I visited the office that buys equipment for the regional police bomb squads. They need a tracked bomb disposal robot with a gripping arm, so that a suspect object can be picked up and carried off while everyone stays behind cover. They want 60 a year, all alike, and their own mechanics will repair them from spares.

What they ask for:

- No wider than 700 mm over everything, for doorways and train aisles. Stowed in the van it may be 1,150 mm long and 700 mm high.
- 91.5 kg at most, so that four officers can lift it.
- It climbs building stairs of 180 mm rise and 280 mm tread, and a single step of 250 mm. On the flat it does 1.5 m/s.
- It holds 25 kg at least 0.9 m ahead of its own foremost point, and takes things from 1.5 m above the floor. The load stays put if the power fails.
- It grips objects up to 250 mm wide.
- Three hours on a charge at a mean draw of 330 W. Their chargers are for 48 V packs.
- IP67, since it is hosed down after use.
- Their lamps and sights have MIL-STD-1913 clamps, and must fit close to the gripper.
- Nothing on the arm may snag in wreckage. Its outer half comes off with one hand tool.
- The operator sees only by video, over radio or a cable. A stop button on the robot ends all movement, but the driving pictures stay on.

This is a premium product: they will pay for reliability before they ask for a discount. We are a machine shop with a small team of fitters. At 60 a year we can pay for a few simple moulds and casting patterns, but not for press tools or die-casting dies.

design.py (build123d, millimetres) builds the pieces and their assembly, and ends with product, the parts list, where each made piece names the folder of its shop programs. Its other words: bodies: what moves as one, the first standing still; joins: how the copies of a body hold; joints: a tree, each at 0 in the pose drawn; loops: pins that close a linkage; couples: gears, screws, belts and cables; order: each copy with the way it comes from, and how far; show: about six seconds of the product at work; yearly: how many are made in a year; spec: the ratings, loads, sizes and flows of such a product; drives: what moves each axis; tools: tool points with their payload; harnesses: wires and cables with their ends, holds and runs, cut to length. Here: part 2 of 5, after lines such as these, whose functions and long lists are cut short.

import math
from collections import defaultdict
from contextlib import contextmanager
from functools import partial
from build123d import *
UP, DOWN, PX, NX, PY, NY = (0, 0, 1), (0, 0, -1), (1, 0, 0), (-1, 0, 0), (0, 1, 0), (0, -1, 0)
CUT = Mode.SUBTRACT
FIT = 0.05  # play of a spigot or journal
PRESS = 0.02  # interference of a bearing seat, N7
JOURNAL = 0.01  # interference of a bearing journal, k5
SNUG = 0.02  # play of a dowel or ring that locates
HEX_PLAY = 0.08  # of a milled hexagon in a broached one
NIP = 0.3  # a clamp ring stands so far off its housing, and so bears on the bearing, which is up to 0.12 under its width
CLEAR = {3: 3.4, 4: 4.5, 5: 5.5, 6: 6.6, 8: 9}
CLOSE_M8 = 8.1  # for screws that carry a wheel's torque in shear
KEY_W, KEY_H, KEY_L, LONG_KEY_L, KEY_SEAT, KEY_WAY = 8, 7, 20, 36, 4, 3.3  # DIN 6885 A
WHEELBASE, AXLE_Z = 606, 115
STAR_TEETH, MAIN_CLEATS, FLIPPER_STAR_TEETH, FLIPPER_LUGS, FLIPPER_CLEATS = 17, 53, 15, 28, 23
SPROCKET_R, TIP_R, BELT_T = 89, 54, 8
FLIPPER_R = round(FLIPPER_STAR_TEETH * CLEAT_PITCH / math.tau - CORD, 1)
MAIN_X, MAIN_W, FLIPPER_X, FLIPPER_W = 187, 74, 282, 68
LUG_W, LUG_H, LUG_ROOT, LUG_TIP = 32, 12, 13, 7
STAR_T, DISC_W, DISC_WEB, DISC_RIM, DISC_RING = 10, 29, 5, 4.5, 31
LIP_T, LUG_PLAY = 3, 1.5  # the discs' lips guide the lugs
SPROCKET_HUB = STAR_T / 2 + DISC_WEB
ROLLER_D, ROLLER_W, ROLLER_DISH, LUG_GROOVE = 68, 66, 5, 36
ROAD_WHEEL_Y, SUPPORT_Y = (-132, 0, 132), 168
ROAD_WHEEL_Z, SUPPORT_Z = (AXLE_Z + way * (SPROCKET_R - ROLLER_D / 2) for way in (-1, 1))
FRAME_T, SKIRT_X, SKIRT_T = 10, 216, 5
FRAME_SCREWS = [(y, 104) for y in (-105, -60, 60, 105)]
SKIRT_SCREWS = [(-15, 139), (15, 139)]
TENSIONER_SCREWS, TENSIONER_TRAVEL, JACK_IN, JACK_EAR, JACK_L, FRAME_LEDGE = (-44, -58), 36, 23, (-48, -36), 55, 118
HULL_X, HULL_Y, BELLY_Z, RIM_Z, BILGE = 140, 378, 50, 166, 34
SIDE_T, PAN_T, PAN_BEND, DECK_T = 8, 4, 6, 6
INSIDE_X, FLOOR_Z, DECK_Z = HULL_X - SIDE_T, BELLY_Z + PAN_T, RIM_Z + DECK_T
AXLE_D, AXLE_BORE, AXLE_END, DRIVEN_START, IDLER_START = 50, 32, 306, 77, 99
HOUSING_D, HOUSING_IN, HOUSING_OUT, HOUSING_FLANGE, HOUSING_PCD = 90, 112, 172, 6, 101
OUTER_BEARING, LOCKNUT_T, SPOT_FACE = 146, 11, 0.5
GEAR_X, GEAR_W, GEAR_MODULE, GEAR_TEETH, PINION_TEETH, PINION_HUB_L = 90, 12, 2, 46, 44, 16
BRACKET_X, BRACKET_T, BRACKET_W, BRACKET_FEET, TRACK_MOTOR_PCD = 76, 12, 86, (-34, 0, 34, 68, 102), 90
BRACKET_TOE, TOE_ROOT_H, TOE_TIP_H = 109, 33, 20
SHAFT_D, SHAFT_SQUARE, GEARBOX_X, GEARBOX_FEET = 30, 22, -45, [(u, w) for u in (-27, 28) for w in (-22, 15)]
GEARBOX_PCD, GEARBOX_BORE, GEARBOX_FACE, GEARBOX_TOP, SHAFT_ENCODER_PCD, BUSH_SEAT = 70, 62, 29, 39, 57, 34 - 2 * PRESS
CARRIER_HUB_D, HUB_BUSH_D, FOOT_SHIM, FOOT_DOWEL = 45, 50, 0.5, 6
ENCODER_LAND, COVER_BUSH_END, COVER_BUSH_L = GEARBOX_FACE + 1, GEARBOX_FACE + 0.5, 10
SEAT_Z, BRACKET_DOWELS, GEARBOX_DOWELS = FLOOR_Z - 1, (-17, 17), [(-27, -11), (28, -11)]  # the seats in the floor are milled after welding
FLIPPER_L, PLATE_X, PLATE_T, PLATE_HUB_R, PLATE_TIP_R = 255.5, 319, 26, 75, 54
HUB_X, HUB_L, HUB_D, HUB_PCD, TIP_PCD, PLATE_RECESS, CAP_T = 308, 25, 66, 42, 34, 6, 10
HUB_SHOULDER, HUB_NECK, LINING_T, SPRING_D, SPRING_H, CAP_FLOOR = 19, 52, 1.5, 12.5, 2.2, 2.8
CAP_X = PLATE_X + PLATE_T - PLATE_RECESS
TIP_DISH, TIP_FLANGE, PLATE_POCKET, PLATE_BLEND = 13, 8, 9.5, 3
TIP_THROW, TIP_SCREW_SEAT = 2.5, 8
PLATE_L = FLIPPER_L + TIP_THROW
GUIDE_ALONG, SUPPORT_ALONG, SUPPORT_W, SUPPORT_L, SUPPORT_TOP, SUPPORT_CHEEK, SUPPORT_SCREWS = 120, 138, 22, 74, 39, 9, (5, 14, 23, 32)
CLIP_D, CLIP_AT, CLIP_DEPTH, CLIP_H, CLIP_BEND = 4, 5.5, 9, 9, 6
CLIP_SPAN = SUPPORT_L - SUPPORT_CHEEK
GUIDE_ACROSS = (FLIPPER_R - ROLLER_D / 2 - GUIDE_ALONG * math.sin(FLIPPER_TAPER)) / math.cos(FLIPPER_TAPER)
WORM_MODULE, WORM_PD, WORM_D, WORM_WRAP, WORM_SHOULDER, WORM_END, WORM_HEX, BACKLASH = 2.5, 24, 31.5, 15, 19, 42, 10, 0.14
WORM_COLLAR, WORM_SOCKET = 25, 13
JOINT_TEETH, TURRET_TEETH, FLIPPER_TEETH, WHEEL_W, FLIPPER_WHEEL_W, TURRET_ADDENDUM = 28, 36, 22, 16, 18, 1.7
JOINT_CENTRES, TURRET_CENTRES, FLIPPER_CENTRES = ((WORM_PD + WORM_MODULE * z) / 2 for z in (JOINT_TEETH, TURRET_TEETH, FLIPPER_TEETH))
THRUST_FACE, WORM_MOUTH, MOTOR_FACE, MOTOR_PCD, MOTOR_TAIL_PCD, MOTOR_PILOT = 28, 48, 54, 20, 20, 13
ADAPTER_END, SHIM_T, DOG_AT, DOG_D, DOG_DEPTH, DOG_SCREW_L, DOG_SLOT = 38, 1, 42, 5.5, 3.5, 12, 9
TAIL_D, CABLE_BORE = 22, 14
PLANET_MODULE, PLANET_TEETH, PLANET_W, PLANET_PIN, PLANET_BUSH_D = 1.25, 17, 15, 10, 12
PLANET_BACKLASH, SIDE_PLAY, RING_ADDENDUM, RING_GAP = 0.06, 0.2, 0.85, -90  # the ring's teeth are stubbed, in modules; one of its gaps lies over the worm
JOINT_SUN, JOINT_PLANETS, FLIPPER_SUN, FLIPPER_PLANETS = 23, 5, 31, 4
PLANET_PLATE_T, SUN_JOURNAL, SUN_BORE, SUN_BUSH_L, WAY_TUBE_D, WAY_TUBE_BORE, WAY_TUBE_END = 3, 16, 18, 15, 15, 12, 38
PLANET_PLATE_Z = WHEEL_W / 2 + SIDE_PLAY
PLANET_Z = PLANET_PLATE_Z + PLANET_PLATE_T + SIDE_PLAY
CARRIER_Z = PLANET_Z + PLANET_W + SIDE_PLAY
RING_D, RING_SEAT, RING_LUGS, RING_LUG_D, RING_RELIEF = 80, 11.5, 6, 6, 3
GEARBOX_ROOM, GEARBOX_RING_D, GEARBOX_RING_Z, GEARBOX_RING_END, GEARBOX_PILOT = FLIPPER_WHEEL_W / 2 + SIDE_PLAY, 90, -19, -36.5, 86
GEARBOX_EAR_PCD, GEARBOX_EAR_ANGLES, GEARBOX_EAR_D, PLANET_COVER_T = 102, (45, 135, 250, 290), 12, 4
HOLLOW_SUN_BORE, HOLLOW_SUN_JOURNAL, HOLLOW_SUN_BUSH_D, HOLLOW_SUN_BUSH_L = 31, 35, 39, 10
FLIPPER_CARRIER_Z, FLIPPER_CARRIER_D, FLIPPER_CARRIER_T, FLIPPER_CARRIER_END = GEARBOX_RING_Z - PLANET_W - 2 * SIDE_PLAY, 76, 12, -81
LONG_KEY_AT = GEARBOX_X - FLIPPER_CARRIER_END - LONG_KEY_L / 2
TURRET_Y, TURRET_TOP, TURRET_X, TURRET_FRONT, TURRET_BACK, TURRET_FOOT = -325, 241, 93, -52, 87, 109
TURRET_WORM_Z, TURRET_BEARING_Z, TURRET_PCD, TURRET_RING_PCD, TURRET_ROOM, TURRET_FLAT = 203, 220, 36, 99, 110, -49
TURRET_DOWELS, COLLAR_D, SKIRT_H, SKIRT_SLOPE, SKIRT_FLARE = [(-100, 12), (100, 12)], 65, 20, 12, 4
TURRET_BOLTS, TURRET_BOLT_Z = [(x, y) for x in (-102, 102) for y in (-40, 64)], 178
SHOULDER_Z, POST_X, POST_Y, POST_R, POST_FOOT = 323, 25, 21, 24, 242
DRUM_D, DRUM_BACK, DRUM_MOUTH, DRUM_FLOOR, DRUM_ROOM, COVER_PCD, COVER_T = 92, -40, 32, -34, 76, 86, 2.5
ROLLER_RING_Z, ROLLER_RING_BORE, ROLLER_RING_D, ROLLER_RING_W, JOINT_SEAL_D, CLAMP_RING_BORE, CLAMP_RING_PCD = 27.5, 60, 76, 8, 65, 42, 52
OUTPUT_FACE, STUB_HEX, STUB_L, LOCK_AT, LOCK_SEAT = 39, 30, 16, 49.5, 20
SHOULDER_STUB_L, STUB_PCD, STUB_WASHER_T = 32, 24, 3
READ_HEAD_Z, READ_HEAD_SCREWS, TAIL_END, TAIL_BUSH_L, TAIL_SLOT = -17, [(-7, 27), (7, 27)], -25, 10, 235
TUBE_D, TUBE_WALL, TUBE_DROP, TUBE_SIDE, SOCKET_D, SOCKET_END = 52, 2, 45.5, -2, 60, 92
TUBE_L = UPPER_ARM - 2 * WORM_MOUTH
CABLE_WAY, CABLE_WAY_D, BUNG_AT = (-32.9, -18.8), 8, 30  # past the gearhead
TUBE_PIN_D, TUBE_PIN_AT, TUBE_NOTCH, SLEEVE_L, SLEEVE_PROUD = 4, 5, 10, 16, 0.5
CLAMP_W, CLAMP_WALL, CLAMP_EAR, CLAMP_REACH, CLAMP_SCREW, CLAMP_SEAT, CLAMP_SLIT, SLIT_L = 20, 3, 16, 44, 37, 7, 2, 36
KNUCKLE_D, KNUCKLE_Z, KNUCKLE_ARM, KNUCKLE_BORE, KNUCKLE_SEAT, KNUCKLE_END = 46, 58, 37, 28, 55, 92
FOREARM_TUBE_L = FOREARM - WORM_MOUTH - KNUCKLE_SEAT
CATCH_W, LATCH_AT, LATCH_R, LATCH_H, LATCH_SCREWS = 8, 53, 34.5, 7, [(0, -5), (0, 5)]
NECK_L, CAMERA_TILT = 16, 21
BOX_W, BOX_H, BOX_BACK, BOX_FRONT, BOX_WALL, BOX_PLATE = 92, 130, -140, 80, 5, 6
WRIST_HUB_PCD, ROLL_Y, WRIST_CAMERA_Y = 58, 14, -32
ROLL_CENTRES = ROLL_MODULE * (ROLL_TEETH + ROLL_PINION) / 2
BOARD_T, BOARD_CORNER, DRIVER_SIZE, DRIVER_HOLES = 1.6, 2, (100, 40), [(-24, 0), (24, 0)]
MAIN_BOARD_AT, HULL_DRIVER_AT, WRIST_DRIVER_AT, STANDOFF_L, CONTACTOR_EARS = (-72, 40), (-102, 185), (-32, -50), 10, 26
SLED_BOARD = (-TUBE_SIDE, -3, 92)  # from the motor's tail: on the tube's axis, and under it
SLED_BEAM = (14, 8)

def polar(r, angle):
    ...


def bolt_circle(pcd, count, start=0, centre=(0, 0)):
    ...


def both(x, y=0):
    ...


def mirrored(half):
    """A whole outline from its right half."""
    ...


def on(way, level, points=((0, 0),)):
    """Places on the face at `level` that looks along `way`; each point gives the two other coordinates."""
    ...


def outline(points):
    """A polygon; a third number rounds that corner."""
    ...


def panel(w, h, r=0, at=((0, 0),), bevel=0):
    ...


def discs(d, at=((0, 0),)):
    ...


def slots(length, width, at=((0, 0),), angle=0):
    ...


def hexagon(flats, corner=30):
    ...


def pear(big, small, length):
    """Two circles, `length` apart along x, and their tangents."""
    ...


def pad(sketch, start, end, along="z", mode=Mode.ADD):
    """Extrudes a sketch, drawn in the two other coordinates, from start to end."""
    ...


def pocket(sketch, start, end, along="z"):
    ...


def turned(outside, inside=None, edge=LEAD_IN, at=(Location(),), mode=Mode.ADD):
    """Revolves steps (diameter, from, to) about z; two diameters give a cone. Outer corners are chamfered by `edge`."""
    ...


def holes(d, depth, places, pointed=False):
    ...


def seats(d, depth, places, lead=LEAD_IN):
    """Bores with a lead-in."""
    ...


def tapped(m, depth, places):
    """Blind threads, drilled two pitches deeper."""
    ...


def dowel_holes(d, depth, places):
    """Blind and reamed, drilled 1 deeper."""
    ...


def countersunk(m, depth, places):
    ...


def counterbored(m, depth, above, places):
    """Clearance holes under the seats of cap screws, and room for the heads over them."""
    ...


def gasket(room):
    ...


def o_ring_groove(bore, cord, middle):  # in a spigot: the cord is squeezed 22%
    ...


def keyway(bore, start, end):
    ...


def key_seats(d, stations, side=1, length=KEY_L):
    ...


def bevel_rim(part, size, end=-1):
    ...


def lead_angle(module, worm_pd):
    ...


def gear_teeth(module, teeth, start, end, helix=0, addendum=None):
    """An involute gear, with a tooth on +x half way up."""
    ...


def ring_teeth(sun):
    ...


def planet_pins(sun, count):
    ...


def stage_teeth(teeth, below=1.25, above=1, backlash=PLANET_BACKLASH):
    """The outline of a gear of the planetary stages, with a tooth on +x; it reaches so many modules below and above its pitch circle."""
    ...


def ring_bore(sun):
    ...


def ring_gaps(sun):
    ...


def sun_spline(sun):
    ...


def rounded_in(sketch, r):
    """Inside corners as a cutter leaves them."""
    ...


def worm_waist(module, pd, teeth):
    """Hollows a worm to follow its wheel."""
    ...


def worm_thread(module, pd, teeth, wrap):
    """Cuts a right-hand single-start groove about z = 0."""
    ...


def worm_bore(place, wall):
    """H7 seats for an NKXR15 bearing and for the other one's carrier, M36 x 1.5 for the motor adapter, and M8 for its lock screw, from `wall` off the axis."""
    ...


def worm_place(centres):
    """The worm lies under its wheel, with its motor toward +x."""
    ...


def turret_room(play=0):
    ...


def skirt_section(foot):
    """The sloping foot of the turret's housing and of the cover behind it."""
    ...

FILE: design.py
def sprocket_disc(radius, windows):
    dish, lip = 2 * round(radius - DISC_RING), (LUG_W - STAR_T) / 2 + LUG_PLAY
    with BuildPart() as disc:
        turned([(dish + 5, 0, lip), (2 * radius, lip, DISC_W)], [(AXLE_D, 0, DISC_WEB), (dish, DISC_WEB, DISC_W)])
        pocket(discs(2 * (radius - LIP_T)) - discs(dish + 5), lip, DISC_W - DISC_RIM)
        keyway(AXLE_D, 0, DISC_WEB)
        holes(20, DISC_RIM, on(UP, DISC_W, bolt_circle(dish + DISC_RING + 2, windows)))
    return disc.part


def make_sprocket_disc():
    with BuildPart() as disc:
        add(sprocket_disc(SPROCKET_R, 15))
        holes(5, DISC_RIM, on(UP, DISC_W, bolt_circle(2 * SPROCKET_R - DISC_RING + 2, 5, 12)))
        holes(22, DISC_WEB, on(UP, DISC_WEB, bolt_circle(86, 8, 22.5)))
    return disc.part


def make_flipper_disc():
    with BuildPart() as disc:
        add(sprocket_disc(FLIPPER_R, 14))
        holes(14, DISC_WEB, on(UP, DISC_WEB, bolt_circle(76, 8, 22.5)))
    return disc.part


def drive_star(radius, teeth):
    rim, hub = radius - LUG_H - 8, AXLE_D / 2 + 7
    with BuildPart() as star:
        with BuildSketch():
            Circle(radius)
            with PolarLocations(radius, teeth):
                SlotOverall(2 * LUG_H + 4, LUG_ROOT + 2, mode=CUT)
            Circle(AXLE_D / 2, mode=CUT)
        extrude(amount=STAR_T)
        with BuildSketch(mode=Mode.PRIVATE) as windows:
            Circle(rim)
            Circle(hub, mode=CUT)
            with PolarLocations(0, 3):
                Rectangle(2 * radius, 7, mode=CUT)
            fillet(windows.vertices(), 5)
        pocket(windows.sketch, 0, STAR_T)
        keyway(AXLE_D, 0, STAR_T)
    return star.part


def make_drive_star():
    return drive_star(SPROCKET_R, STAR_TEETH)


def make_flipper_star():
    return drive_star(FLIPPER_R, FLIPPER_STAR_TEETH)


def make_sprocket_spacer():
    length = FLIPPER_X - MAIN_X - 2 * SPROCKET_HUB
    with BuildPart() as spacer:
        turned([(57, 0, length)], [(AXLE_D, 0, length)])
    return spacer.part


def hollow_axle(start, inner_bush):  # M50 x 1.5 at both ends
    shoulder, bore_start = MAIN_X - SPROCKET_HUB, start + 30 * inner_bush
    turned([(AXLE_D + JOURNAL, start, OUTER_BEARING + 16), (58, OUTER_BEARING + 16, shoulder), (AXLE_D - 0.12, shoulder, AXLE_END)],
           [(BUSH_SEAT, start, bore_start)] * inner_bush + [(AXLE_BORE, bore_start, AXLE_END - 38), (BUSH_SEAT, AXLE_END - 38, AXLE_END - 7), (40, AXLE_END - 7, AXLE_END)])
    key_seats(AXLE_D, (MAIN_X, FLIPPER_X))


def make_driven_axle():
    with BuildPart() as axle:
        hollow_axle(DRIVEN_START, inner_bush=False)
        key_seats(AXLE_D, [(GEAR_X + HOUSING_IN) / 2])
    return axle.part


def make_idler_axle():
    with BuildPart() as axle:
        hollow_axle(IDLER_START, inner_bush=True)  # it takes the gearbox's reaction
    return axle.part


def make_axle_housing():  # N7 seats for two 6010 bearings
    land, face = HULL_X - SPOT_FACE, HULL_X + HOUSING_FLANGE
    with BuildPart() as housing:
        turned([(HOUSING_D - FIT, HOUSING_IN, land), (HOUSING_PCD + 11, land, face), (HOUSING_D, face, HOUSING_OUT)],
               [(80 - PRESS, HOUSING_IN, HOUSING_IN + 16), (74, HOUSING_IN + 16, OUTER_BEARING), (80 - PRESS, OUTER_BEARING, HOUSING_OUT)])
        o_ring_groove(HOUSING_D, 2, HULL_X - SIDE_T / 2)
        holes(CLEAR[5], face - land, on(UP, face, bolt_circle(HOUSING_PCD, 6)))
    return housing.part


def make_bearing_spacer():  # the locknut draws both inner rings tight on it
    with BuildPart() as spacer:
        turned([(57, HOUSING_IN + 16, OUTER_BEARING)], [(AXLE_D + 0.1, HOUSING_IN + 16, OUTER_BEARING)])
    return spacer.part


def make_axle_gear():
    with BuildPart() as gear:
        gear_teeth(GEAR_MODULE, GEAR_TEETH, 0, GEAR_W)
        pad(discs(59), GEAR_W, HOUSING_IN - GEAR_X)
        seats(AXLE_D + FIT, HOUSING_IN - GEAR_X, on(UP, HOUSING_IN - GEAR_X))
        keyway(AXLE_D, 0, HOUSING_IN - GEAR_X)
        holes(9, GEAR_W, on(DOWN, 0, bolt_circle(69, 12)[1:]))
    return gear.part


def make_track_pinion():
    with BuildPart() as pinion:
        gear_teeth(GEAR_MODULE, PINION_TEETH, 0, GEAR_W)
        pad(discs(32), GEAR_W, PINION_HUB_L)
        seats(19, PINION_HUB_L, on(DOWN, 0))
        holes(21, GEAR_W, on(DOWN, 0, bolt_circle(55, 6, 30)))
        pocket(panel(12.3, 6 + FIT, at=[(6.15, 0)]), 0, PINION_HUB_L)  # DIN 6885, 6 x 6
    return pinion.part

def make_track_motor_bracket():  # its toe runs under the axle to the pan's bend, so that the teeth's force stands within the foot
    foot, half = SEAT_Z - AXLE_Z, BRACKET_W / 2
    with BuildPart() as bracket:
        pad(outline([(-half, foot), (BRACKET_TOE, foot), (BRACKET_TOE, foot + TOE_TIP_H), (half, foot + TOE_ROOT_H, 9), (half, half, 8), (-half, half, 8)]), 0, BRACKET_T)
        seats(60, BRACKET_T, on(DOWN, 0))
        countersunk(6, BRACKET_T, on(UP, BRACKET_T, bolt_circle(TRACK_MOTOR_PCD, 4, 45)))
        tapped(5, 15, on(NY, foot, [(x, BRACKET_T / 2) for x in BRACKET_FEET]))
        dowel_holes(4 + SNUG, 8, on(NY, foot, [(x, BRACKET_T / 2) for x in BRACKET_DOWELS]))
    return bracket.part


def make_bogie_frame():  # the tensioners' jack screws stand on its ledge
    y, z, end = ROAD_WHEEL_Y[-1], ROAD_WHEEL_Z, SUPPORT_Y - 17
    with BuildPart() as frame:
        pad(outline(mirrored([(12, z - 13, 10), (30, z + 22, 10), (70, z + 22, 20), (y, z - 17, 12), (y + 18, z, 10), (y - 8, z + 28, 5), (end, FRAME_LEDGE - 12, 2), (end, FRAME_LEDGE, 2),
                              (50, FRAME_LEDGE, 15), (28, 153, 10)])), 0, FRAME_T)
        holes(36, FRAME_T, on(UP, FRAME_T, [(0, 104)]))
        holes(8, FRAME_T, on(UP, FRAME_T, [(at, z) for at in ROAD_WHEEL_Y] + SKIRT_SCREWS))
        holes(CLEAR[6], FRAME_T, on(UP, FRAME_T, FRAME_SCREWS))
    return frame.part


def make_tensioner():  # lifts the main track's upper run, which takes up 9.5 of its length; clamped below the roller, jacked from above
    top, bottom = TENSIONER_SCREWS[0], TENSIONER_SCREWS[1] - TENSIONER_TRAVEL
    low, high = JACK_EAR
    with BuildPart() as slider:
        pad(outline([(15, bottom - 9, 2), (15, 13, 10), (-15, 13, 10), (-15, high, 3), (-JACK_IN - 6, high, 2), (-JACK_IN - 6, low, 2), (-15, low, 3), (-15, bottom - 9, 2)]), 0, FRAME_T)
        pocket(slots(top - bottom + CLEAR[6], CLEAR[6], [(0, (top + bottom) / 2)], 90), 0, FRAME_T)
        holes(8, FRAME_T, on(UP, FRAME_T))
        holes(5, high - low, on(PY, high, [(-JACK_IN, FRAME_T / 2)]))
    return slider.part


def make_side_plate():
    with BuildPart() as plate:
        pad(outline(mirrored([(35, 124, 4), (52, 84, 2), (89, 84, 2), (108, 116, 30), (151, 114, 2), (158, 135, 2), (122, 156, 35), (125, 200, 2)])), 0, SKIRT_T)
        for face in (0, -1):
            bevel_rim(plate, 0.4, face)
        holes(CLEAR[8], SKIRT_T, on(UP, SKIRT_T, SKIRT_SCREWS))
    return plate.part


def make_side_plate_pillar():
    length = SKIRT_X - HULL_X - FRAME_T
    with BuildPart() as pillar:
        turned([(18, 0, length)], [(CLEAR[8], 0, length)])
    return pillar.part


def spool(d, width, dish, rim, waist):
    """A wheel with a groove for the belt's lugs, dished faces and seats for two 6002 bearings."""
    face, floor, groove, mouth = width / 2, width / 2 - dish, LUG_GROOVE / 2, d - 2 * rim
    turned([(d, -face, -groove), (waist, -groove, groove), (d, groove, face)],
           [((mouth, mouth - 8), -face, -floor), (32 - PRESS, -floor, 9 - floor), (30, 9 - floor, floor - 9), (32 - PRESS, floor - 9, floor), ((mouth - 8, mouth), floor, face)])


def make_roller():
    with BuildPart() as roller:
        spool(ROLLER_D, ROLLER_W, ROLLER_DISH, 3, 34)
    return roller.part


ROLLER_SEAT = ROLLER_W / 2 - ROLLER_DISH
ROLLER_STAND = MAIN_X - HULL_X - FRAME_T
ROLLER_CAP = SKIRT_X + SKIRT_T - MAIN_X


def make_roller_sleeve():
    with BuildPart() as sleeve:
        turned([(20, -ROLLER_STAND, -ROLLER_SEAT), (15 + JOURNAL, -ROLLER_SEAT, ROLLER_SEAT)], [(8.4, -ROLLER_STAND, ROLLER_SEAT)])
    return sleeve.part


def make_roller_cap():
    with BuildPart() as cap:
        turned([(20, ROLLER_SEAT, ROLLER_SEAT + 1), (32, ROLLER_SEAT + 1, ROLLER_CAP - 1), ((32, 30), ROLLER_CAP - 1, ROLLER_CAP)], [(8.4, ROLLER_SEAT, ROLLER_CAP)], edge=0)
    return cap.part


def make_tip_wheel():
    with BuildPart() as wheel:
        spool(2 * TIP_R, FLIPPER_W, TIP_DISH, 8, 37)
        holes(10.5, FLIPPER_W, on(UP, FLIPPER_W / 2, bolt_circle(49, 6, 15)))
        holes(2.5, FLIPPER_W, on(UP, FLIPPER_W / 2, bolt_circle(68, 6, 45)))
    return wheel.part


TIP_SEAT, TIP_STAND = FLIPPER_W / 2 - TIP_DISH, PLATE_X - FLIPPER_X


def make_tip_axle():  # turned hole by hole about its off-centre dowel, it tensions the flipper's track by up to 10 of its length
    with BuildPart() as axle:
        turned([(TIP_PCD + 14, -TIP_STAND, TIP_FLANGE - TIP_STAND), (20, TIP_FLANGE - TIP_STAND, -TIP_SEAT), (15 + JOURNAL, -TIP_SEAT, TIP_SEAT)])
        holes(4, TIP_FLANGE, on(DOWN, -TIP_STAND, bolt_circle(TIP_PCD, 12, 0, (TIP_THROW, 0))))
        dowel_holes(6 - PRESS, 6, on(DOWN, -TIP_STAND, [(TIP_THROW, 0)]))
        tapped(6, 13, on(UP, TIP_SEAT))
    return axle.part


def make_flipper_plate():
    face, floor, tip = PLATE_T, PLATE_T - PLATE_RECESS, (PLATE_L, 0)
    with BuildPart() as plate:
        pad(pear(PLATE_HUB_R, PLATE_TIP_R, PLATE_L), 0, face)
        bevel_rim(plate, 12)
        bevel_rim(plate, 0.5, 0)
        with BuildSketch(mode=Mode.PRIVATE) as bays:  # two rows of three, between a spine and swept ribs
            add(outline([(20, -49), (PLATE_L - 16, -31), (PLATE_L - 16, 31), (20, 49)]))
            Circle(56, mode=CUT)
            add(discs(78, [tip]), mode=CUT)
            Rectangle(2 * FLIPPER_L, 8, mode=CUT)
            for x in (123, 184):
                add(outline([(x, 0), (x - 20, 50), (x - 12, 50), (x + 8, 0), (x - 12, -50), (x - 20, -50)]), mode=CUT)
            fillet(bays.vertices(), 3.5)
        pocket(bays.sketch, face - PLATE_POCKET, face)
        chamfer([edge for rim in plate.faces().sort_by(Axis.Z)[-1].inner_wires() for edge in rim.edges()], 0.3)
        fillet(plate.edges().filter_by_position(Axis.Z, face - PLATE_POCKET - 0.1, face - PLATE_POCKET + 0.1), PLATE_BLEND)
        with BuildSketch(mode=Mode.PRIVATE) as relief:  # the back is hollow
            add(pear(PLATE_HUB_R - 4, PLATE_TIP_R - 4, PLATE_L))
            Circle(HUB_D / 2 + 6, mode=CUT)
            add(discs(TIP_PCD + 18, [tip]), mode=CUT)
            add(panel(14, 200, at=[(SUPPORT_ALONG, 0)]), mode=CUT)
            add(slots(36, 20, [(GUIDE_ALONG + 8, way * GUIDE_ACROSS) for way in (-1, 1)]), mode=CUT)
            offset(amount=-8.5)
            offset(amount=8.5)
        pocket(relief.sketch, 0, 13.5)
        turned([((86, 98), floor, face)], edge=0, mode=CUT)
        turned([((58, 70), floor, face)], edge=0, at=[Pos(*tip)], mode=CUT)
        seats(HUB_D, HUB_X + HUB_SHOULDER + LINING_T - PLATE_X, on(DOWN, 0))
        holes(HUB_NECK + 0.5, face, on(DOWN, 0))
        holes(HUB_D + 0.6, LINING_T, on(UP, floor))
        counterbored(4, TIP_SCREW_SEAT, floor - TIP_SCREW_SEAT, on(UP, TIP_SCREW_SEAT, bolt_circle(TIP_PCD, 6, 30, tip)))
        dowel_holes(6 + SNUG, 7, on(DOWN, 0, [tip]))
        for way in (-1, 1):  # one set for each hand
            tapped(8, 11, on(DOWN, 0, [(GUIDE_ALONG, way * GUIDE_ACROSS)]))
            tapped(4, 8, on(DOWN, 0, [(SUPPORT_ALONG, way * y) for y in SUPPORT_SCREWS]))
    return plate.part


def make_track_support():
    """The bracket over the guide roller. Its apron keeps stones out of the roller's groove, and its clip bears the track's upper run under load."""
    side, end, wall = SUPPORT_W / 2, SUPPORT_L / 2, 4
    with BuildPart() as support:
        with BuildSketch(mode=Mode.PRIVATE) as profile:
            add(outline([(-side, -7), (side, -7), (side, SUPPORT_TOP + 3), (-side, SUPPORT_TOP + 3)]))
            add(discs(ROLLER_D + 4, [(GUIDE_ALONG - SUPPORT_ALONG, -GUIDE_ACROSS)]), mode=CUT)  # the roller stands on the track, not through it
        pad(profile.sketch, -end, end)
        for face in (0, -1):
            bevel_rim(support, 1.5, face)
        pad(outline([(side - wall, -45), (side, -45), (side, 0), (side - wall, 0)]), 1.5 - LUG_GROOVE / 2, LUG_GROOVE / 2 - 1.5)
        pocket(panel(100, SUPPORT_L - 2 * SUPPORT_CHEEK, 6.5, [(SUPPORT_TOP - wall - 50, 0)]), -side, side - wall, "x")
        pocket(panel(SUPPORT_W - 5, SUPPORT_L), SUPPORT_TOP, SUPPORT_TOP + 3, "y")
        holes(CLEAR[4], SUPPORT_L, on(UP, end, [(0, y) for y in SUPPORT_SCREWS]))
        holes(CLIP_D + 0.1, CLIP_DEPTH, on(PY, SUPPORT_TOP, [(CLIP_AT, way * CLIP_SPAN / 2) for way in (-1, 1)]), pointed=True)
    return support.part


def make_track_clip():
    end = CLIP_SPAN / 2
    with BuildPart() as clip:
        with BuildLine():
            FilletPolyline((-end, -CLIP_DEPTH), (-end, CLIP_H), (end, CLIP_H), (end, -CLIP_DEPTH), radius=CLIP_BEND)
        with BuildSketch(Plane((-end, -CLIP_DEPTH, 0), z_dir=PY)):
            Circle(CLIP_D / 2)
        sweep()
    return clip.part


def make_flipper_cap():
    with BuildPart() as cap:
        turned([(HUB_D, 0, CAP_T - 4), ((HUB_D, HUB_D - 8), CAP_T - 4, CAP_T)], [(20, 0, 3), (0, 3, CAP_T)], edge=0)
        holes(CLEAR[6], CAP_T, on(UP, CAP_T, bolt_circle(HUB_PCD, 6, 30)))
        holes(SPRING_D + 0.5, CAP_T - CAP_FLOOR, on(UP, CAP_T, bolt_circle(HUB_PCD, 6, 30)))
    return cap.part


def make_flipper_hub():  # its neck ends short of the cap, which bears on the lining
    end = CAP_X - HUB_X - 0.6
    with BuildPart() as hub:
        turned([(HUB_D - FIT, 0, HUB_SHOULDER), (HUB_NECK, HUB_SHOULDER, end)], [(SHAFT_SQUARE + 1, 0, HUB_L), (32, HUB_L, end)])
        pocket(panel(SHAFT_SQUARE, SHAFT_SQUARE, 1), 0, HUB_L)
        holes(6, end, on(UP, end, bolt_circle(HUB_PCD, 6, 30)))
    return hub.part


SHAFT_END = HUB_X + HUB_L - 0.5


def make_cross_shaft():  # ground bar
    with BuildPart() as shaft:
        turned([(SHAFT_D, -SHAFT_END, SHAFT_END)], edge=1)
        with BuildSketch(mode=Mode.PRIVATE) as flats:
            Circle(SHAFT_D)
            Rectangle(SHAFT_SQUARE - FIT, SHAFT_SQUARE - FIT, mode=CUT)
        for side in (-1, 1):
            pocket(flats.sketch, *sorted((side * HUB_X, side * SHAFT_END)))
            key_seats(SHAFT_D, [LONG_KEY_AT + LONG_KEY_L / 2 + 1], side, 2 * LONG_KEY_L + 2)  # the keys slide along them into the carrier
        tapped(8, 19, on(UP, SHAFT_END) + on(DOWN, -SHAFT_END))
    return shaft.part


def gearbox_foot():
    return -36, MOTOR_FACE - 1, -GEARBOX_FACE, GEARBOX_FACE - 6


GEARBOX_EARS = [polar(GEARBOX_EAR_PCD / 2, angle) for angle in GEARBOX_EAR_ANGLES]


def eared(d):
    return discs(d) + discs(GEARBOX_EAR_D, GEARBOX_EARS)


def make_flipper_gearbox():
    foot, (back, front, low, high) = SEAT_Z + FOOT_SHIM - AXLE_Z, gearbox_foot()
    top, nose = GEARBOX_TOP, -WORM_END - 3
    body = outline([(back, foot), (front, foot), (front, -17), (top, -10, 9), (top, top, 32), (-top, top, 32), (-top, -15, 9), (nose, -22), (nose, foot + 7)])
    with BuildPart() as box:
        pad(body, low, high)
        pad(rounded_in(body + eared(GEARBOX_RING_D + 7), 8.5), low, GEARBOX_RING_Z + 4)
        seats(GEARBOX_BORE, high + GEARBOX_ROOM, on(UP, high))
        seats(GEARBOX_RING_D, GEARBOX_RING_Z - low, on(DOWN, low))
        holes(PLANET_MODULE * (FLIPPER_SUN + 2) + 1.75, -low, on(DOWN, low))
        worm_bore(worm_place(FLIPPER_CENTRES), GEARBOX_FACE)
        holes(36, front - WORM_MOUTH, on(PX, front, [(-FLIPPER_CENTRES, 0)]))
        tapped(4, 8, on(UP, high, bolt_circle(GEARBOX_PCD, 3, 90)))
        tapped(5, 10, on(DOWN, low, GEARBOX_EARS))
        tapped(5, 8.5, on(NY, foot, GEARBOX_FEET))
        dowel_holes(FOOT_DOWEL + SNUG, 5, on(NY, foot, GEARBOX_DOWELS))
    return box.part


def make_gearbox_shim():  # cut in steps of 0.1, and chosen to bring the wheel's bore into line with the axles
    back, front, low, high = gearbox_foot()
    with BuildPart() as shim:
        pad(panel(front - back, high - low, 2, [((back + front) / 2, (low + high) / 2)]), 0, FOOT_SHIM)
        holes(CLEAR[5], FOOT_SHIM, on(DOWN, 0, GEARBOX_FEET))
        holes(FOOT_DOWEL + 0.5, FOOT_SHIM, on(DOWN, 0, GEARBOX_DOWELS))
    return shim.part


def make_gearbox_cover():  # its bush holds the gearbox on the cross shaft against the torque's reaction, and keeps the encoder centred
    seat, spigot, flange = GEARBOX_ROOM + HOLLOW_SUN_BUSH_L, 15, GEARBOX_FACE - 6
    with BuildPart() as cover:
        turned([(46, GEARBOX_ROOM, spigot), (GEARBOX_BORE - FIT, spigot, flange), (2 * GEARBOX_TOP, flange, GEARBOX_FACE), (SHAFT_ENCODER_PCD + 5, GEARBOX_FACE, ENCODER_LAND)],
               [(HOLLOW_SUN_BUSH_D - 2 * PRESS, GEARBOX_ROOM, seat), (BUSH_SEAT, seat, COVER_BUSH_END), (37, COVER_BUSH_END, ENCODER_LAND)])
        holes(CLEAR[4], 6, on(UP, GEARBOX_FACE, bolt_circle(GEARBOX_PCD, 3, 90)))
        tapped(3, 6, on(UP, ENCODER_LAND, bolt_circle(SHAFT_ENCODER_PCD, 2)))
    return cover.part


def worm_wheel(teeth, width=WHEEL_W, addendum=None):
    gear_teeth(WORM_MODULE, teeth, -width / 2, width / 2, lead_angle(WORM_MODULE, WORM_PD), addendum)


def make_flipper_wheel():
    with BuildPart() as wheel:
        worm_wheel(FLIPPER_TEETH, FLIPPER_WHEEL_W)
        pocket(sun_spline(FLIPPER_SUN), -FLIPPER_WHEEL_W / 2, FLIPPER_WHEEL_W / 2)
    return wheel.part


HOLLOW_SUN_TEETH = FLIPPER_CARRIER_Z + SIDE_PLAY, FLIPPER_WHEEL_W / 2
HOLLOW_SUN_ENDS = HOLLOW_SUN_TEETH[0] - HOLLOW_SUN_BUSH_L, HOLLOW_SUN_TEETH[1] + HOLLOW_SUN_BUSH_L


def make_flipper_sun():  # the cross shaft passes through it
    with BuildPart() as sun:
        turned([(HOLLOW_SUN_JOURNAL, *HOLLOW_SUN_ENDS)])
        pad(stage_teeth(FLIPPER_SUN), *HOLLOW_SUN_TEETH)
        holes(HOLLOW_SUN_BORE, HOLLOW_SUN_ENDS[1] - HOLLOW_SUN_ENDS[0], on(UP, HOLLOW_SUN_ENDS[1]))
    return sun.part


def make_planet():
    with BuildPart() as planet:
        pad(stage_teeth(PLANET_TEETH), 0, PLANET_W)
        seats(PLANET_BUSH_D - PRESS, PLANET_W, on(UP, PLANET_W), 0.3)
    return planet.part


def flipper_ring_blank(ears):
    with BuildPart() as blank:
        turned([(GEARBOX_RING_D - FIT, GEARBOX_RING_END, GEARBOX_RING_Z - SIDE_PLAY)])
        pad(ears, GEARBOX_RING_END, -GEARBOX_FACE)
        holes(ring_bore(FLIPPER_SUN), -GEARBOX_RING_END, on(DOWN, GEARBOX_RING_END))
        seats(GEARBOX_PILOT, 2, on(DOWN, GEARBOX_RING_END))
    return blank.part


def make_flipper_ring():
    with BuildPart() as ring:
        add(flipper_ring_blank(rounded_in(eared(GEARBOX_RING_D + 1), 6.5)))
        pocket(ring_gaps(FLIPPER_SUN), GEARBOX_RING_END, GEARBOX_RING_Z)
        holes(CLEAR[5], -GEARBOX_RING_END, on(DOWN, GEARBOX_RING_END, GEARBOX_EARS))
    return ring.part


FLIPPER_CARRIER_BACK = FLIPPER_CARRIER_Z - FLIPPER_CARRIER_T
HUB_BUSH_Z = FLIPPER_CARRIER_BACK - SIDE_PLAY - 2.5


def make_flipper_carrier():
    seat = FLIPPER_CARRIER_Z - HOLLOW_SUN_BUSH_L
    with BuildPart() as carrier:
        turned([(CARRIER_HUB_D, FLIPPER_CARRIER_END, FLIPPER_CARRIER_BACK), (FLIPPER_CARRIER_D, FLIPPER_CARRIER_BACK, FLIPPER_CARRIER_Z)],
               [(SHAFT_D + 0.1, FLIPPER_CARRIER_END, seat), (HOLLOW_SUN_BUSH_D - 2 * PRESS, seat, FLIPPER_CARRIER_Z)])
        pocket(panel(SHAFT_D + 2 * KEY_WAY, KEY_W + FIT), FLIPPER_CARRIER_END, seat)
        pins = on(UP, FLIPPER_CARRIER_Z, planet_pins(FLIPPER_SUN, FLIPPER_PLANETS))
        seats(PLANET_PIN - PRESS, FLIPPER_CARRIER_T - 1, pins)
        holes(7, FLIPPER_CARRIER_T, pins)  # leaves a shoulder for the pin to stop on
    return carrier.part


def planet_cover_blank(ears):
    end, cup, flange = HUB_BUSH_Z - 13.5, HUB_BUSH_Z - 2.5, GEARBOX_RING_END - PLANET_COVER_T
    with BuildPart() as blank:
        turned([(HUB_BUSH_D + 6, end, cup), (FLIPPER_CARRIER_D + 6, cup, flange), (GEARBOX_PILOT - FIT, flange, GEARBOX_RING_END + 1.8)])
        pad(ears, flange, GEARBOX_RING_END)
        holes(FLIPPER_CARRIER_D + 1, -HUB_BUSH_Z, on(UP, 0))
        seats(HUB_BUSH_D - 2 * PRESS, HUB_BUSH_Z - end, on(UP, HUB_BUSH_Z))
    return blank.part


def make_planet_cover():
    with BuildPart() as cover:
        add(planet_cover_blank(rounded_in(eared(GEARBOX_RING_D + 1), 6.5)))
        holes(CLEAR[5], PLANET_COVER_T, on(UP, GEARBOX_RING_END, GEARBOX_EARS))
    return cover.part


# ---------------------------------------------------------------- Worm drives and arm

def worm_blank():  # the thread runs out on cones, and leaves no feather edge; the collars back the thrust washers beyond their rollers
    crest, foot = WORM_WRAP - 2, WORM_WRAP + 1
    with BuildPart() as blank:
        turned([(15, -WORM_END, -WORM_SHOULDER), (WORM_COLLAR, -WORM_SHOULDER, -foot), ((WORM_COLLAR, WORM_D), -foot, -crest), (WORM_D, -crest, crest),
                ((WORM_D, WORM_COLLAR), crest, foot), (WORM_COLLAR, foot, WORM_SHOULDER), (15, WORM_SHOULDER, WORM_END)], edge=0.3)
        holes(WORM_HEX + 0.2, WORM_SOCKET + 3, on(UP, WORM_END), pointed=True)
    return blank.part


def worm_for(teeth):
    with BuildPart() as worm:
        add(worm_blank())
        worm_waist(WORM_MODULE, WORM_PD, teeth)
        worm_thread(WORM_MODULE, WORM_PD, teeth, WORM_WRAP)
        pocket(hexagon(WORM_HEX), WORM_END - WORM_SOCKET, WORM_END)
    return worm.part


def make_worm():
    return worm_for(JOINT_TEETH)


def make_flipper_worm():
    return worm_for(FLIPPER_TEETH)


def make_turret_worm():
    return worm_for(TURRET_TEETH)


def make_bearing_carrier():
    with BuildPart() as carrier:
        turned([(32 - FIT, THRUST_FACE, ADAPTER_END - SHIM_T)], [(24 - PRESS / 2, THRUST_FACE, ADAPTER_END - SHIM_T)])
    return carrier.part


def make_motor_adapter():
    """M36 x 1.5 takes the worm's thrust, and a dog screw the motor's torque.

    The dog stands in a lengthwise slot, so the thread may start anywhere: the adapter is screwed in until the slot comes round,
    up to 0.75 either side of its place, and the shim is chosen to leave the worm 0.05 of end play there.
    """
    with BuildPart() as adapter:
        turned([(36, ADAPTER_END, MOTOR_FACE)], [(27.5, ADAPTER_END, WORM_MOUTH), (MOTOR_PILOT, WORM_MOUTH, MOTOR_FACE)])
        holes(CLEAR[4], MOTOR_FACE - WORM_MOUTH, on(UP, MOTOR_FACE, bolt_circle(MOTOR_PCD, 4, 45)))
        pocket(slots(2 * DOG_SLOT, DOG_D, [(0, ADAPTER_END)], 90), -20, 0, "y")
    return adapter.part


TURRET_RING_SCREWS = [polar(TURRET_RING_PCD / 2, angle) for angle in (45, 90, 135, 180, 215, 240, 300, 318)]
TURRET_WORM = Pos(0, 0, TURRET_WORM_Z) * Rot(0, 0, 90) * worm_place(TURRET_CENTRES)


def make_turret_housing():
    length, middle, skirt = TURRET_BACK - TURRET_FRONT, (0, (TURRET_BACK + TURRET_FRONT) / 2), DECK_Z + SKIRT_H
    toe = TURRET_FRONT - SKIRT_FLARE
    with BuildPart() as housing:
        pad(outline(mirrored([(TURRET_X - 5, TURRET_FRONT), (TURRET_X, TURRET_FRONT + 5), (TURRET_X, TURRET_BACK + 10)])), DECK_Z, TURRET_TOP)
        bevel_rim(housing, 3)
        pad(panel(2 * TURRET_FOOT, length, at=[middle]), DECK_Z, TURRET_TOP, mode=Mode.INTERSECT)
        pad(skirt_section(DECK_Z), toe, TURRET_BACK, "y")
        pocket(discs(2 * SKIRT_H, [(TURRET_FRONT - SKIRT_H, skirt)]) & panel(2 * SKIRT_H, SKIRT_H, at=[(toe, DECK_Z + SKIRT_H / 2)]), -TURRET_FOOT, TURRET_FOOT, "x")
        with BuildSketch(mode=Mode.PRIVATE) as hump:
            add(discs(120, [(TURRET_CENTRES, TURRET_TOP - 55)]))
            add(panel(60, 10, at=[(TURRET_CENTRES, TURRET_TOP + 5)]), mode=Mode.INTERSECT)
            add(panel(60, 4, at=[(TURRET_CENTRES, TURRET_TOP - 2)]))
            fillet(hump.vertices().filter_by_position(Axis.X, TURRET_CENTRES - 28, TURRET_CENTRES + 28), 10)
        pad(hump.sketch, WORM_MOUTH, TURRET_BACK, "y")
        pocket(slots(34, 17, [(x + math.copysign(8.5, x), y) for x, y in TURRET_BOLTS]), TURRET_BOLT_Z, skirt)
        holes(CLEAR[8], TURRET_BOLT_Z - DECK_Z, on(DOWN, DECK_Z, TURRET_BOLTS))
        # Wheel room, seats for the crossed roller bearing and the seal, and a lightening pocket
        top = TURRET_BEARING_Z + 13
        pocket(turret_room(), DECK_Z, TURRET_BEARING_Z + NIP)
        seats(90, 13 - NIP, on(DOWN, TURRET_BEARING_Z + NIP))
        holes(80, 3, on(DOWN, top))
        seats(COLLAR_D + 10, 5, on(UP, TURRET_TOP))
        tapped(5, 9, on(DOWN, TURRET_BEARING_Z + NIP, TURRET_RING_SCREWS))
        dowel_holes(6 + SNUG, 7, on(DOWN, DECK_Z, TURRET_DOWELS))
        pocket(outline([(-87, -44, 11), (-59, -44, 11), (-59, 59, 30), (30, 59, 10.5), (30, 82, 10.5), (-87, 82, 11)]), DECK_Z, TURRET_TOP - 6)
        worm_bore(TURRET_WORM, TURRET_WORM_Z - DECK_Z)
        holes(44, TURRET_BACK - WORM_MOUTH, on(PY, TURRET_BACK, [(TURRET_CENTRES, TURRET_WORM_Z)]))
    return housing.part


def make_turret_ring():
    with BuildPart() as ring:
        pad(turret_room(0.25), 0, 4)
        holes(80, 4, on(DOWN, 0))
        holes(CLEAR[5], 4, on(DOWN, 0, TURRET_RING_SCREWS))
        pocket(panel(12, 80, at=[(51, 0)]), 0, 4)  # clears the worm
    return ring.part


def make_turret_spindle():
    foot, top = TURRET_WORM_Z - 15, TURRET_BEARING_Z + 13
    with BuildPart() as spindle:
        turned([(TAIL_D - FIT, foot, TURRET_BEARING_Z), (60 + JOURNAL, TURRET_BEARING_Z, top), (COLLAR_D, top, POST_FOOT)], [(CABLE_BORE, foot, POST_FOOT)])
        holes(CLOSE_M8, POST_FOOT - TURRET_BEARING_Z, on(UP, POST_FOOT, bolt_circle(TURRET_PCD, 4, 45)))
    return spindle.part


TURRET_WEB = 4  # the underside of the wheel's web, over the worm


def make_turret_wheel():
    top = TURRET_BEARING_Z - TURRET_WORM_Z
    with BuildPart() as wheel:
        worm_wheel(TURRET_TEETH, addendum=TURRET_ADDENDUM)  # topped, to clear the worm's bearings
        pad(discs(COLLAR_D), WHEEL_W / 2, top)
        holes(72, WHEEL_W / 2 + TURRET_WEB, on(DOWN, -WHEEL_W / 2))
        seats(TAIL_D, top, on(UP, top))
        holes(CLOSE_M8, top, on(UP, top, bolt_circle(TURRET_PCD, 4, 45)))
    return wheel.part


HEAD_BLOCK = TURRET_WORM_Z + READ_HEAD_Z - DECK_Z

def make_read_head_block():
    with BuildPart() as block:
        pad(panel(24, 12, 2, [(0, READ_HEAD_SCREWS[0][1])]), 0, HEAD_BLOCK)
        holes(CLEAR[3], 20, on(DOWN, 0, READ_HEAD_SCREWS))
    return block.part


POST_SEAT = SHOULDER_STUB_L + 0.5 - POST_X
STUB_SCREWS = bolt_circle(STUB_PCD, 3, 90)


def make_post():
    foot = POST_FOOT - SHOULDER_Z
    with BuildPart() as post:
        with BuildSketch(mode=Mode.PRIVATE) as profile:
            Circle(POST_R)
            add(panel(2 * POST_Y, -foot, at=[(0, foot / 2)]))
            fillet(profile.vertices().filter_by_position(Axis.Y, -POST_R, -1), 12)
        pad(profile.sketch, -POST_X, POST_X)
        chamfer([edge for edge in post.edges().filter_by(Plane.XY) if edge.center().Y > foot + 1], 2)
        seats(STUB_HEX + 0.5, POST_X + POST_SEAT, on(DOWN, -POST_X), 1)
        pocket(hexagon(STUB_HEX), -POST_X, POST_SEAT)
        seats(38, POST_X - POST_SEAT, on(UP, POST_X))
        holes(CABLE_BORE, -foot - 8, on(NY, foot))
        tapped(8, 18, on(NY, foot, bolt_circle(TURRET_PCD, 4, 45)))
        holes(5, 8, on(PX, POST_R, [(0, POST_X - 6)]))
    return post.part


def make_stub_washer():  # draws the shoulder's shaft against the post
    with BuildPart() as washer:
        turned([(37.5, 0, STUB_WASHER_T)], [(CABLE_BORE, 0, STUB_WASHER_T)], edge=0)
        holes(CLEAR[5], STUB_WASHER_T, on(DOWN, 0, STUB_SCREWS))
    return washer.part


def make_camera_neck():
    with BuildPart() as neck:
        turned([(38 - FIT, -11, 0), (46, 0, 6), (42, 6, NECK_L)], [(30, -11, NECK_L - 4), (12, NECK_L - 4, NECK_L)])
        pocket(discs(10, bolt_circle(54.4, 24)), 0, 6)  # flutes for the fingers
        holes(CLEAR[3], 4, on(UP, NECK_L, bolt_circle(22, 2, 90)))
    return neck.part


TUBE_AXIS = Plane((0, -TUBE_DROP, TUBE_SIDE), x_dir=PY, z_dir=PX).location
RIBS, RIB_T, SLIT_W, GREASE_PLUG = (-16, 0, 16), 3, 3, polar(34.5, -30)


def joint_housing_body():
    """The drum and the worm's barrel, solid."""
    with BuildPart() as barrel:
        turned([((44, 52), -WORM_END - 3, 8), ((52, SOCKET_D), 8, 24), (SOCKET_D, 24, SOCKET_END)], edge=0)
        fillet(barrel.edges().sort_by(Axis.Z)[0], 10)
    with BuildPart() as body:
        turned([((DRUM_D - 10, DRUM_D), DRUM_BACK, DRUM_BACK + 5), (DRUM_D, DRUM_BACK + 5, DRUM_MOUTH)], [((56, 46), DRUM_BACK, DRUM_BACK + 2.5), (0, DRUM_BACK + 2.5, DRUM_MOUTH)], edge=0)
        add(TUBE_AXIS * barrel.part)
        pad(panel(64, 40, 12, [(-7, TUBE_SIDE)]), -TUBE_DROP, -15, "y")
        for z in RIBS:
            pad(outline([(30, -34), (61, -34), (61, -22), (45, 0), (30, 0)]), TUBE_SIDE + z - RIB_T / 2, TUBE_SIDE + z + RIB_T / 2)
    return body.part


def drum_room():  # less the read head's land, and a ribbed boss for the shaft's tail, slotted for the cable on its unloaded side
    with BuildPart() as room:
        pad(discs(DRUM_ROOM), DRUM_FLOOR, DRUM_MOUTH + 5)
        pocket(panel(24, 40, at=[(0, 32.5)]), DRUM_FLOOR, READ_HEAD_Z)
        pocket(panel(30, 7, at=both(29, 2)), DRUM_FLOOR, READ_HEAD_Z - 3)
        with BuildSketch(mode=Mode.PRIVATE) as boss:
            Circle(17.5)
            Circle(11.5, mode=CUT)
            add(slots(40, 9, [polar(20, TAIL_SLOT)], TAIL_SLOT), mode=CUT)
        pocket(boss.sketch, DRUM_FLOOR, TAIL_END + TAIL_BUSH_L)
    return room.part


def tube_socket(axis, seat, end):
    """The tube's seat, and a hole for the pin that clocks it."""
    seats(TUBE_D + FIT, end - seat, [axis * Pos(0, 0, end)])
    holes(TUBE_PIN_D - PRESS, 6, [axis * on(NX, -SOCKET_D / 2, [(0, seat + TUBE_PIN_AT)])[0]])


def lugged(play=0):
    """The ring gear's outside, or with play its seat."""
    with BuildSketch() as shape:
        Circle((RING_D - FIT + play) / 2)
        add(discs(RING_LUG_D + play, bolt_circle(RING_D, RING_LUGS, RING_GAP)))
        fillet([v for v in shape.vertices() if min(math.dist((v.X, v.Y), at) for at in bolt_circle(RING_D, RING_LUGS, RING_GAP)) < RING_LUG_D and math.hypot(v.X, v.Y) < RING_D / 2 + 0.01],
               2.6 - play / 2)
    return shape.sketch


def make_joint_housing():
    with BuildPart() as housing:
        add(joint_housing_body())
        add(drum_room(), mode=CUT)
        pocket(lugged(FIT), RING_SEAT, DRUM_MOUTH)  # H7, for the ring gear and the cover
        holes(25 - 2 * PRESS, TAIL_BUSH_L, on(UP, TAIL_END + TAIL_BUSH_L))
        tube_socket(TUBE_AXIS, WORM_MOUTH, SOCKET_END)
        pocket(panel(2 * SLIT_L, SLIT_W, at=[(SOCKET_END, -TUBE_DROP)]), TUBE_SIDE, DRUM_MOUTH)
        worm_bore(worm_place(JOINT_CENTRES), SOCKET_D / 2 - TUBE_SIDE)
        holes(CABLE_WAY_D, WORM_MOUTH - 8, on(PX, WORM_MOUTH, [CABLE_WAY]))
        tapped(3, 8.5, on(UP, DRUM_MOUTH, bolt_circle(COVER_PCD, 6)))
        tapped(3, 6, on(UP, READ_HEAD_Z, READ_HEAD_SCREWS))
        holes(5, DRUM_FLOOR - DRUM_BACK, on(DOWN, DRUM_BACK, [GREASE_PLUG]))
    return housing.part


ROLLER_RING_TOP = ROLLER_RING_Z + ROLLER_RING_W
CLAMP_RING_TOP, CLAMP_RING_SCREWS = OUTPUT_FACE - 0.2, bolt_circle(CLAMP_RING_PCD, JOINT_PLANETS)


def make_joint_cover():  # it holds the crossed roller bearing, and presses that on the ring gear
    flange, face, top = DRUM_MOUTH + NIP, DRUM_MOUTH + NIP + COVER_T, OUTPUT_FACE - 0.5
    with BuildPart() as cover:
        turned([(RING_D - FIT, ROLLER_RING_Z + 0.5, flange), (DRUM_D, flange, face), (RING_D, face, top)],
               [(ROLLER_RING_D + SNUG, ROLLER_RING_Z + 0.5, ROLLER_RING_TOP), (JOINT_SEAL_D + 3, ROLLER_RING_TOP, ROLLER_RING_TOP + 2), (JOINT_SEAL_D + 0.4, ROLLER_RING_TOP + 2, top)], edge=0.3)
        holes(CLEAR[3], COVER_T, on(UP, face, bolt_circle(COVER_PCD, 6)))
    return cover.part


def make_bearing_clamp():  # the seal runs on its rim
    with BuildPart() as clamp:
        turned([(JOINT_SEAL_D, ROLLER_RING_TOP, CLAMP_RING_TOP)], [(CLAMP_RING_BORE + FIT, ROLLER_RING_TOP, CLAMP_RING_TOP)], edge=0.3)
        countersunk(3, 4, on(UP, CLAMP_RING_TOP, CLAMP_RING_SCREWS))
    return clamp.part


JOINT_PINS_AT, PLANET_PIN_Z = planet_pins(JOINT_SUN, JOINT_PLANETS), PLANET_PLATE_Z + PLANET_PLATE_T


def shaft_blank(stub):
    land, end = ROLLER_RING_TOP - NIP, OUTPUT_FACE + stub
    with BuildPart() as blank:
        turned([(ROLLER_RING_BORE + 4, CARRIER_Z, ROLLER_RING_Z), (ROLLER_RING_BORE + JOURNAL, ROLLER_RING_Z, land), (CLAMP_RING_BORE, land, OUTPUT_FACE), (34, OUTPUT_FACE, end)],
               [(WAY_TUBE_D, CARRIER_Z, end)], edge=0.3)
    return blank.part


def output_shaft(stub):  # the planets' carrier, in one with its pins
    add(shaft_blank(stub))
    pad(discs(PLANET_PIN, JOINT_PINS_AT), PLANET_PIN_Z, CARRIER_Z)
    pocket(discs(40) - hexagon(STUB_HEX - HEX_PLAY), OUTPUT_FACE, OUTPUT_FACE + stub)
    tapped(4, 7, on(DOWN, PLANET_PIN_Z, JOINT_PINS_AT))
    holes(3, ROLLER_RING_TOP - CARRIER_Z, on(DOWN, CARRIER_Z, CLAMP_RING_SCREWS))


def make_joint_shaft():
    with BuildPart() as shaft:
        output_shaft(STUB_L)
        holes(5, 10, on(PX, STUB_HEX / 2, [(0, LOCK_AT)]))
    return shaft.part


def make_shoulder_shaft():  # its hexagon is twice as long, and lets the cable in from below
    with BuildPart() as shaft:
        output_shaft(SHOULDER_STUB_L)
        tapped(5, 10, on(UP, OUTPUT_FACE + SHOULDER_STUB_L, STUB_SCREWS))
        pocket(slots(26, 9, [(0, OUTPUT_FACE + SHOULDER_STUB_L)], 90), -20, 0, "y")
    return shaft.part


def make_joint_wheel():
    with BuildPart() as wheel:
        worm_wheel(JOINT_TEETH)
        pocket(sun_spline(JOINT_SUN), -WHEEL_W / 2, WHEEL_W / 2)
        holes(10, WHEEL_W, on(UP, WHEEL_W / 2, bolt_circle(46, 8)))
    return wheel.part


JOINT_SUN_ENDS = -WHEEL_W / 2, PLANET_Z + PLANET_W


def make_joint_sun():
    with BuildPart() as sun:
        pad(stage_teeth(JOINT_SUN), *JOINT_SUN_ENDS)
        holes(SUN_BORE - PRESS, JOINT_SUN_ENDS[1] - JOINT_SUN_ENDS[0], on(UP, JOINT_SUN_ENDS[1]))
    return sun.part


def make_joint_ring():
    pitch = 360 / ring_teeth(JOINT_SUN)
    with BuildPart() as ring:
        pad(lugged(), RING_SEAT, ROLLER_RING_Z)
        pocket(ring_gaps(JOINT_SUN), RING_SEAT, ROLLER_RING_Z)
        pocket(outline([(0, 0), *(polar(RING_D, RING_GAP + way * 4 * pitch) for way in (-1, 1))]), RING_SEAT, RING_SEAT + RING_RELIEF)  # clears the worm
    return ring.part


def make_planet_plate():  # ties the pins' ends, and parts planets and wheel
    with BuildPart() as plate:
        pad(discs(62) - discs(37), 0, PLANET_PLATE_T)
        countersunk(4, PLANET_PLATE_T, on(DOWN, 0, JOINT_PINS_AT))
    return plate.part


def make_cable_tube():  # turns with the carrier: the sun runs on it, and its tail carries the encoder's ring
    collar, face = TAIL_END + TAIL_BUSH_L + 5, -WHEEL_W / 2 - SIDE_PLAY
    with BuildPart() as tube:
        turned([(TAIL_D - FIT, TAIL_END, collar), (34, collar, face), (SUN_JOURNAL, face, CARRIER_Z), (WAY_TUBE_D - FIT, CARRIER_Z, WAY_TUBE_END)],
               [((WAY_TUBE_BORE + 6, WAY_TUBE_BORE), TAIL_END, TAIL_END + 6), (WAY_TUBE_BORE, TAIL_END + 6, WAY_TUBE_END)], edge=0.3)
    return tube.part


def arm_tube(length):  # ground to h8 for its sockets
    with BuildPart() as tube:
        turned([(TUBE_D, 0, length)], [(TUBE_D - 2 * TUBE_WALL, 0, length)], edge=0)
        pocket(slots(2 * TUBE_NOTCH, TUBE_PIN_D + SNUG, [(0, 0), (0, length)], 90), -TUBE_D, 0, "x")
    return tube.part


def make_arm_tube():
    return arm_tube(TUBE_L)


def make_forearm_tube():
    return arm_tube(FOREARM_TUBE_L)


def make_tube_clamp():  # its ear tapers from the band's tangents
    band = SOCKET_D / 2 + CLAMP_WALL
    root = polar(band, math.degrees(math.atan2(CLAMP_EAR / 2, CLAMP_REACH) + math.acos(band / math.hypot(CLAMP_EAR / 2, CLAMP_REACH))))
    with BuildPart() as clamp:
        with BuildSketch():
            Circle(band)
            add(outline([root, (CLAMP_REACH, CLAMP_EAR / 2, 3), (CLAMP_REACH, -CLAMP_EAR / 2, 3), (root[0], -root[1])]))
            Circle((SOCKET_D + 0.3) / 2, mode=CUT)
            add(panel(CLAMP_REACH, CLAMP_SLIT, at=[(CLAMP_REACH, 0)]), mode=CUT)
        extrude(amount=CLAMP_W)
        counterbored(6, CLAMP_SEAT, band, on(PY, CLAMP_SEAT, [(CLAMP_SCREW, CLAMP_W / 2)]))
        holes(6, band, on(NY, -band, [(CLAMP_SCREW, CLAMP_W / 2)]))
    return clamp.part


KNUCKLE_AXIS = Plane((0, 0, KNUCKLE_Z), x_dir=PY, z_dir=PX).location
LATCH_LAND = on(DOWN, KNUCKLE_Z - LATCH_R, [(LATCH_AT, 0)])[0]


def knuckle_body():
    with BuildPart() as body:
        pad(discs(KNUCKLE_D), OUTPUT_FACE, KNUCKLE_Z + KNUCKLE_D / 2)
        fillet(body.edges().sort_by(Axis.Z)[-1], 18)
        turned([(KNUCKLE_ARM, 0, 47), ((KNUCKLE_ARM, SOCKET_D), 47, 52), (SOCKET_D, 52, KNUCKLE_END)], edge=0, at=[KNUCKLE_AXIS])
        extrude(LATCH_LAND * panel(12, 20, 3), -LATCH_R / 2 - 2)
        turned([(20, 0, 28), ((20, KNUCKLE_BORE), 28, 34), (KNUCKLE_BORE, 34, KNUCKLE_SEAT + 1), (TUBE_D - 3, KNUCKLE_SEAT + 1, KNUCKLE_END)], edge=0, at=[KNUCKLE_AXIS], mode=CUT)
    return body.part


def make_knuckle():
    with BuildPart() as knuckle:
        add(knuckle_body())
        seats(STUB_HEX + 0.5, 34, on(DOWN, OUTPUT_FACE), 1)
        pocket(hexagon(STUB_HEX), OUTPUT_FACE, OUTPUT_FACE + STUB_L + 1)
        tube_socket(KNUCKLE_AXIS, KNUCKLE_SEAT, KNUCKLE_END)
        pocket(panel(60, SLIT_W, at=[(KNUCKLE_END, 0)]), KNUCKLE_Z, KNUCKLE_Z + SOCKET_D)
        counterbored(5, 6, 5, on(NX, -LOCK_SEAT, [(0, LOCK_AT)]))
        tapped(3, 7, [LATCH_LAND * Pos(at) for at in LATCH_SCREWS])
    return knuckle.part


def make_catch_ring():
    with BuildPart() as ring:
        turned([(TUBE_D + 11, 0, CATCH_W)], [(TUBE_D + 0.2, 0, CATCH_W)])
        holes(4, 8, on(PX, TUBE_D / 2 + 5.5, [(0, CATCH_W / 2)]) + on(NX, -TUBE_D / 2 - 5.5, [(0, CATCH_W / 2)]))
    return ring.part


def motor_tail_flange():
    pad(outline(mirrored([(8, -12), (15, -5, 2), (15, 4, 3), (5, 4), (5, 0)])), 0, 3)
    holes(CLEAR[3], 3, on(UP, 3, bolt_circle(MOTOR_TAIL_PCD, 2)))


def make_board_sled():
    side, level, middle = SLED_BOARD
    bosses, (w, h) = [(side, middle + x) for x, _ in DRIVER_HOLES], SLED_BEAM
    with BuildPart() as sled:
        motor_tail_flange()
        pad(panel(w, h, at=[(side, level - 4 - h / 2)]), 0, bosses[-1][1] + 6)
        pad(discs(7, bosses), level - 4, level, "y")
        holes(2.3, 12, on(PY, level, bosses))
    return sled.part


# ---------------------------------------------------------------- Wrist and gripper

def wrist_room():
    x, y = BOX_W / 2 - BOX_WALL, BOX_H / 2 - BOX_WALL
    return outline(mirrored([(x - 7, -y, 2), (x - 7, 7 - y, 4), (x, 7 - y, 2), (x, y - 7, 2), (x - 7, y - 7, 4), (x - 7, y, 2)]))


def make_wrist_gasket():
    return gasket(wrist_room())


def wrist_box_section():
    with BuildSketch() as section:
        RectangleRounded(BOX_W, BOX_H, 6)
        add(wrist_room(), mode=CUT)
    return section.sketch


WRIST_STANDOFFS = [(WRIST_DRIVER_AT[0], WRIST_DRIVER_AT[1] + x) for x, _ in DRIVER_HOLES]
PINION_AT = (0, ROLL_Y - ROLL_CENTRES)
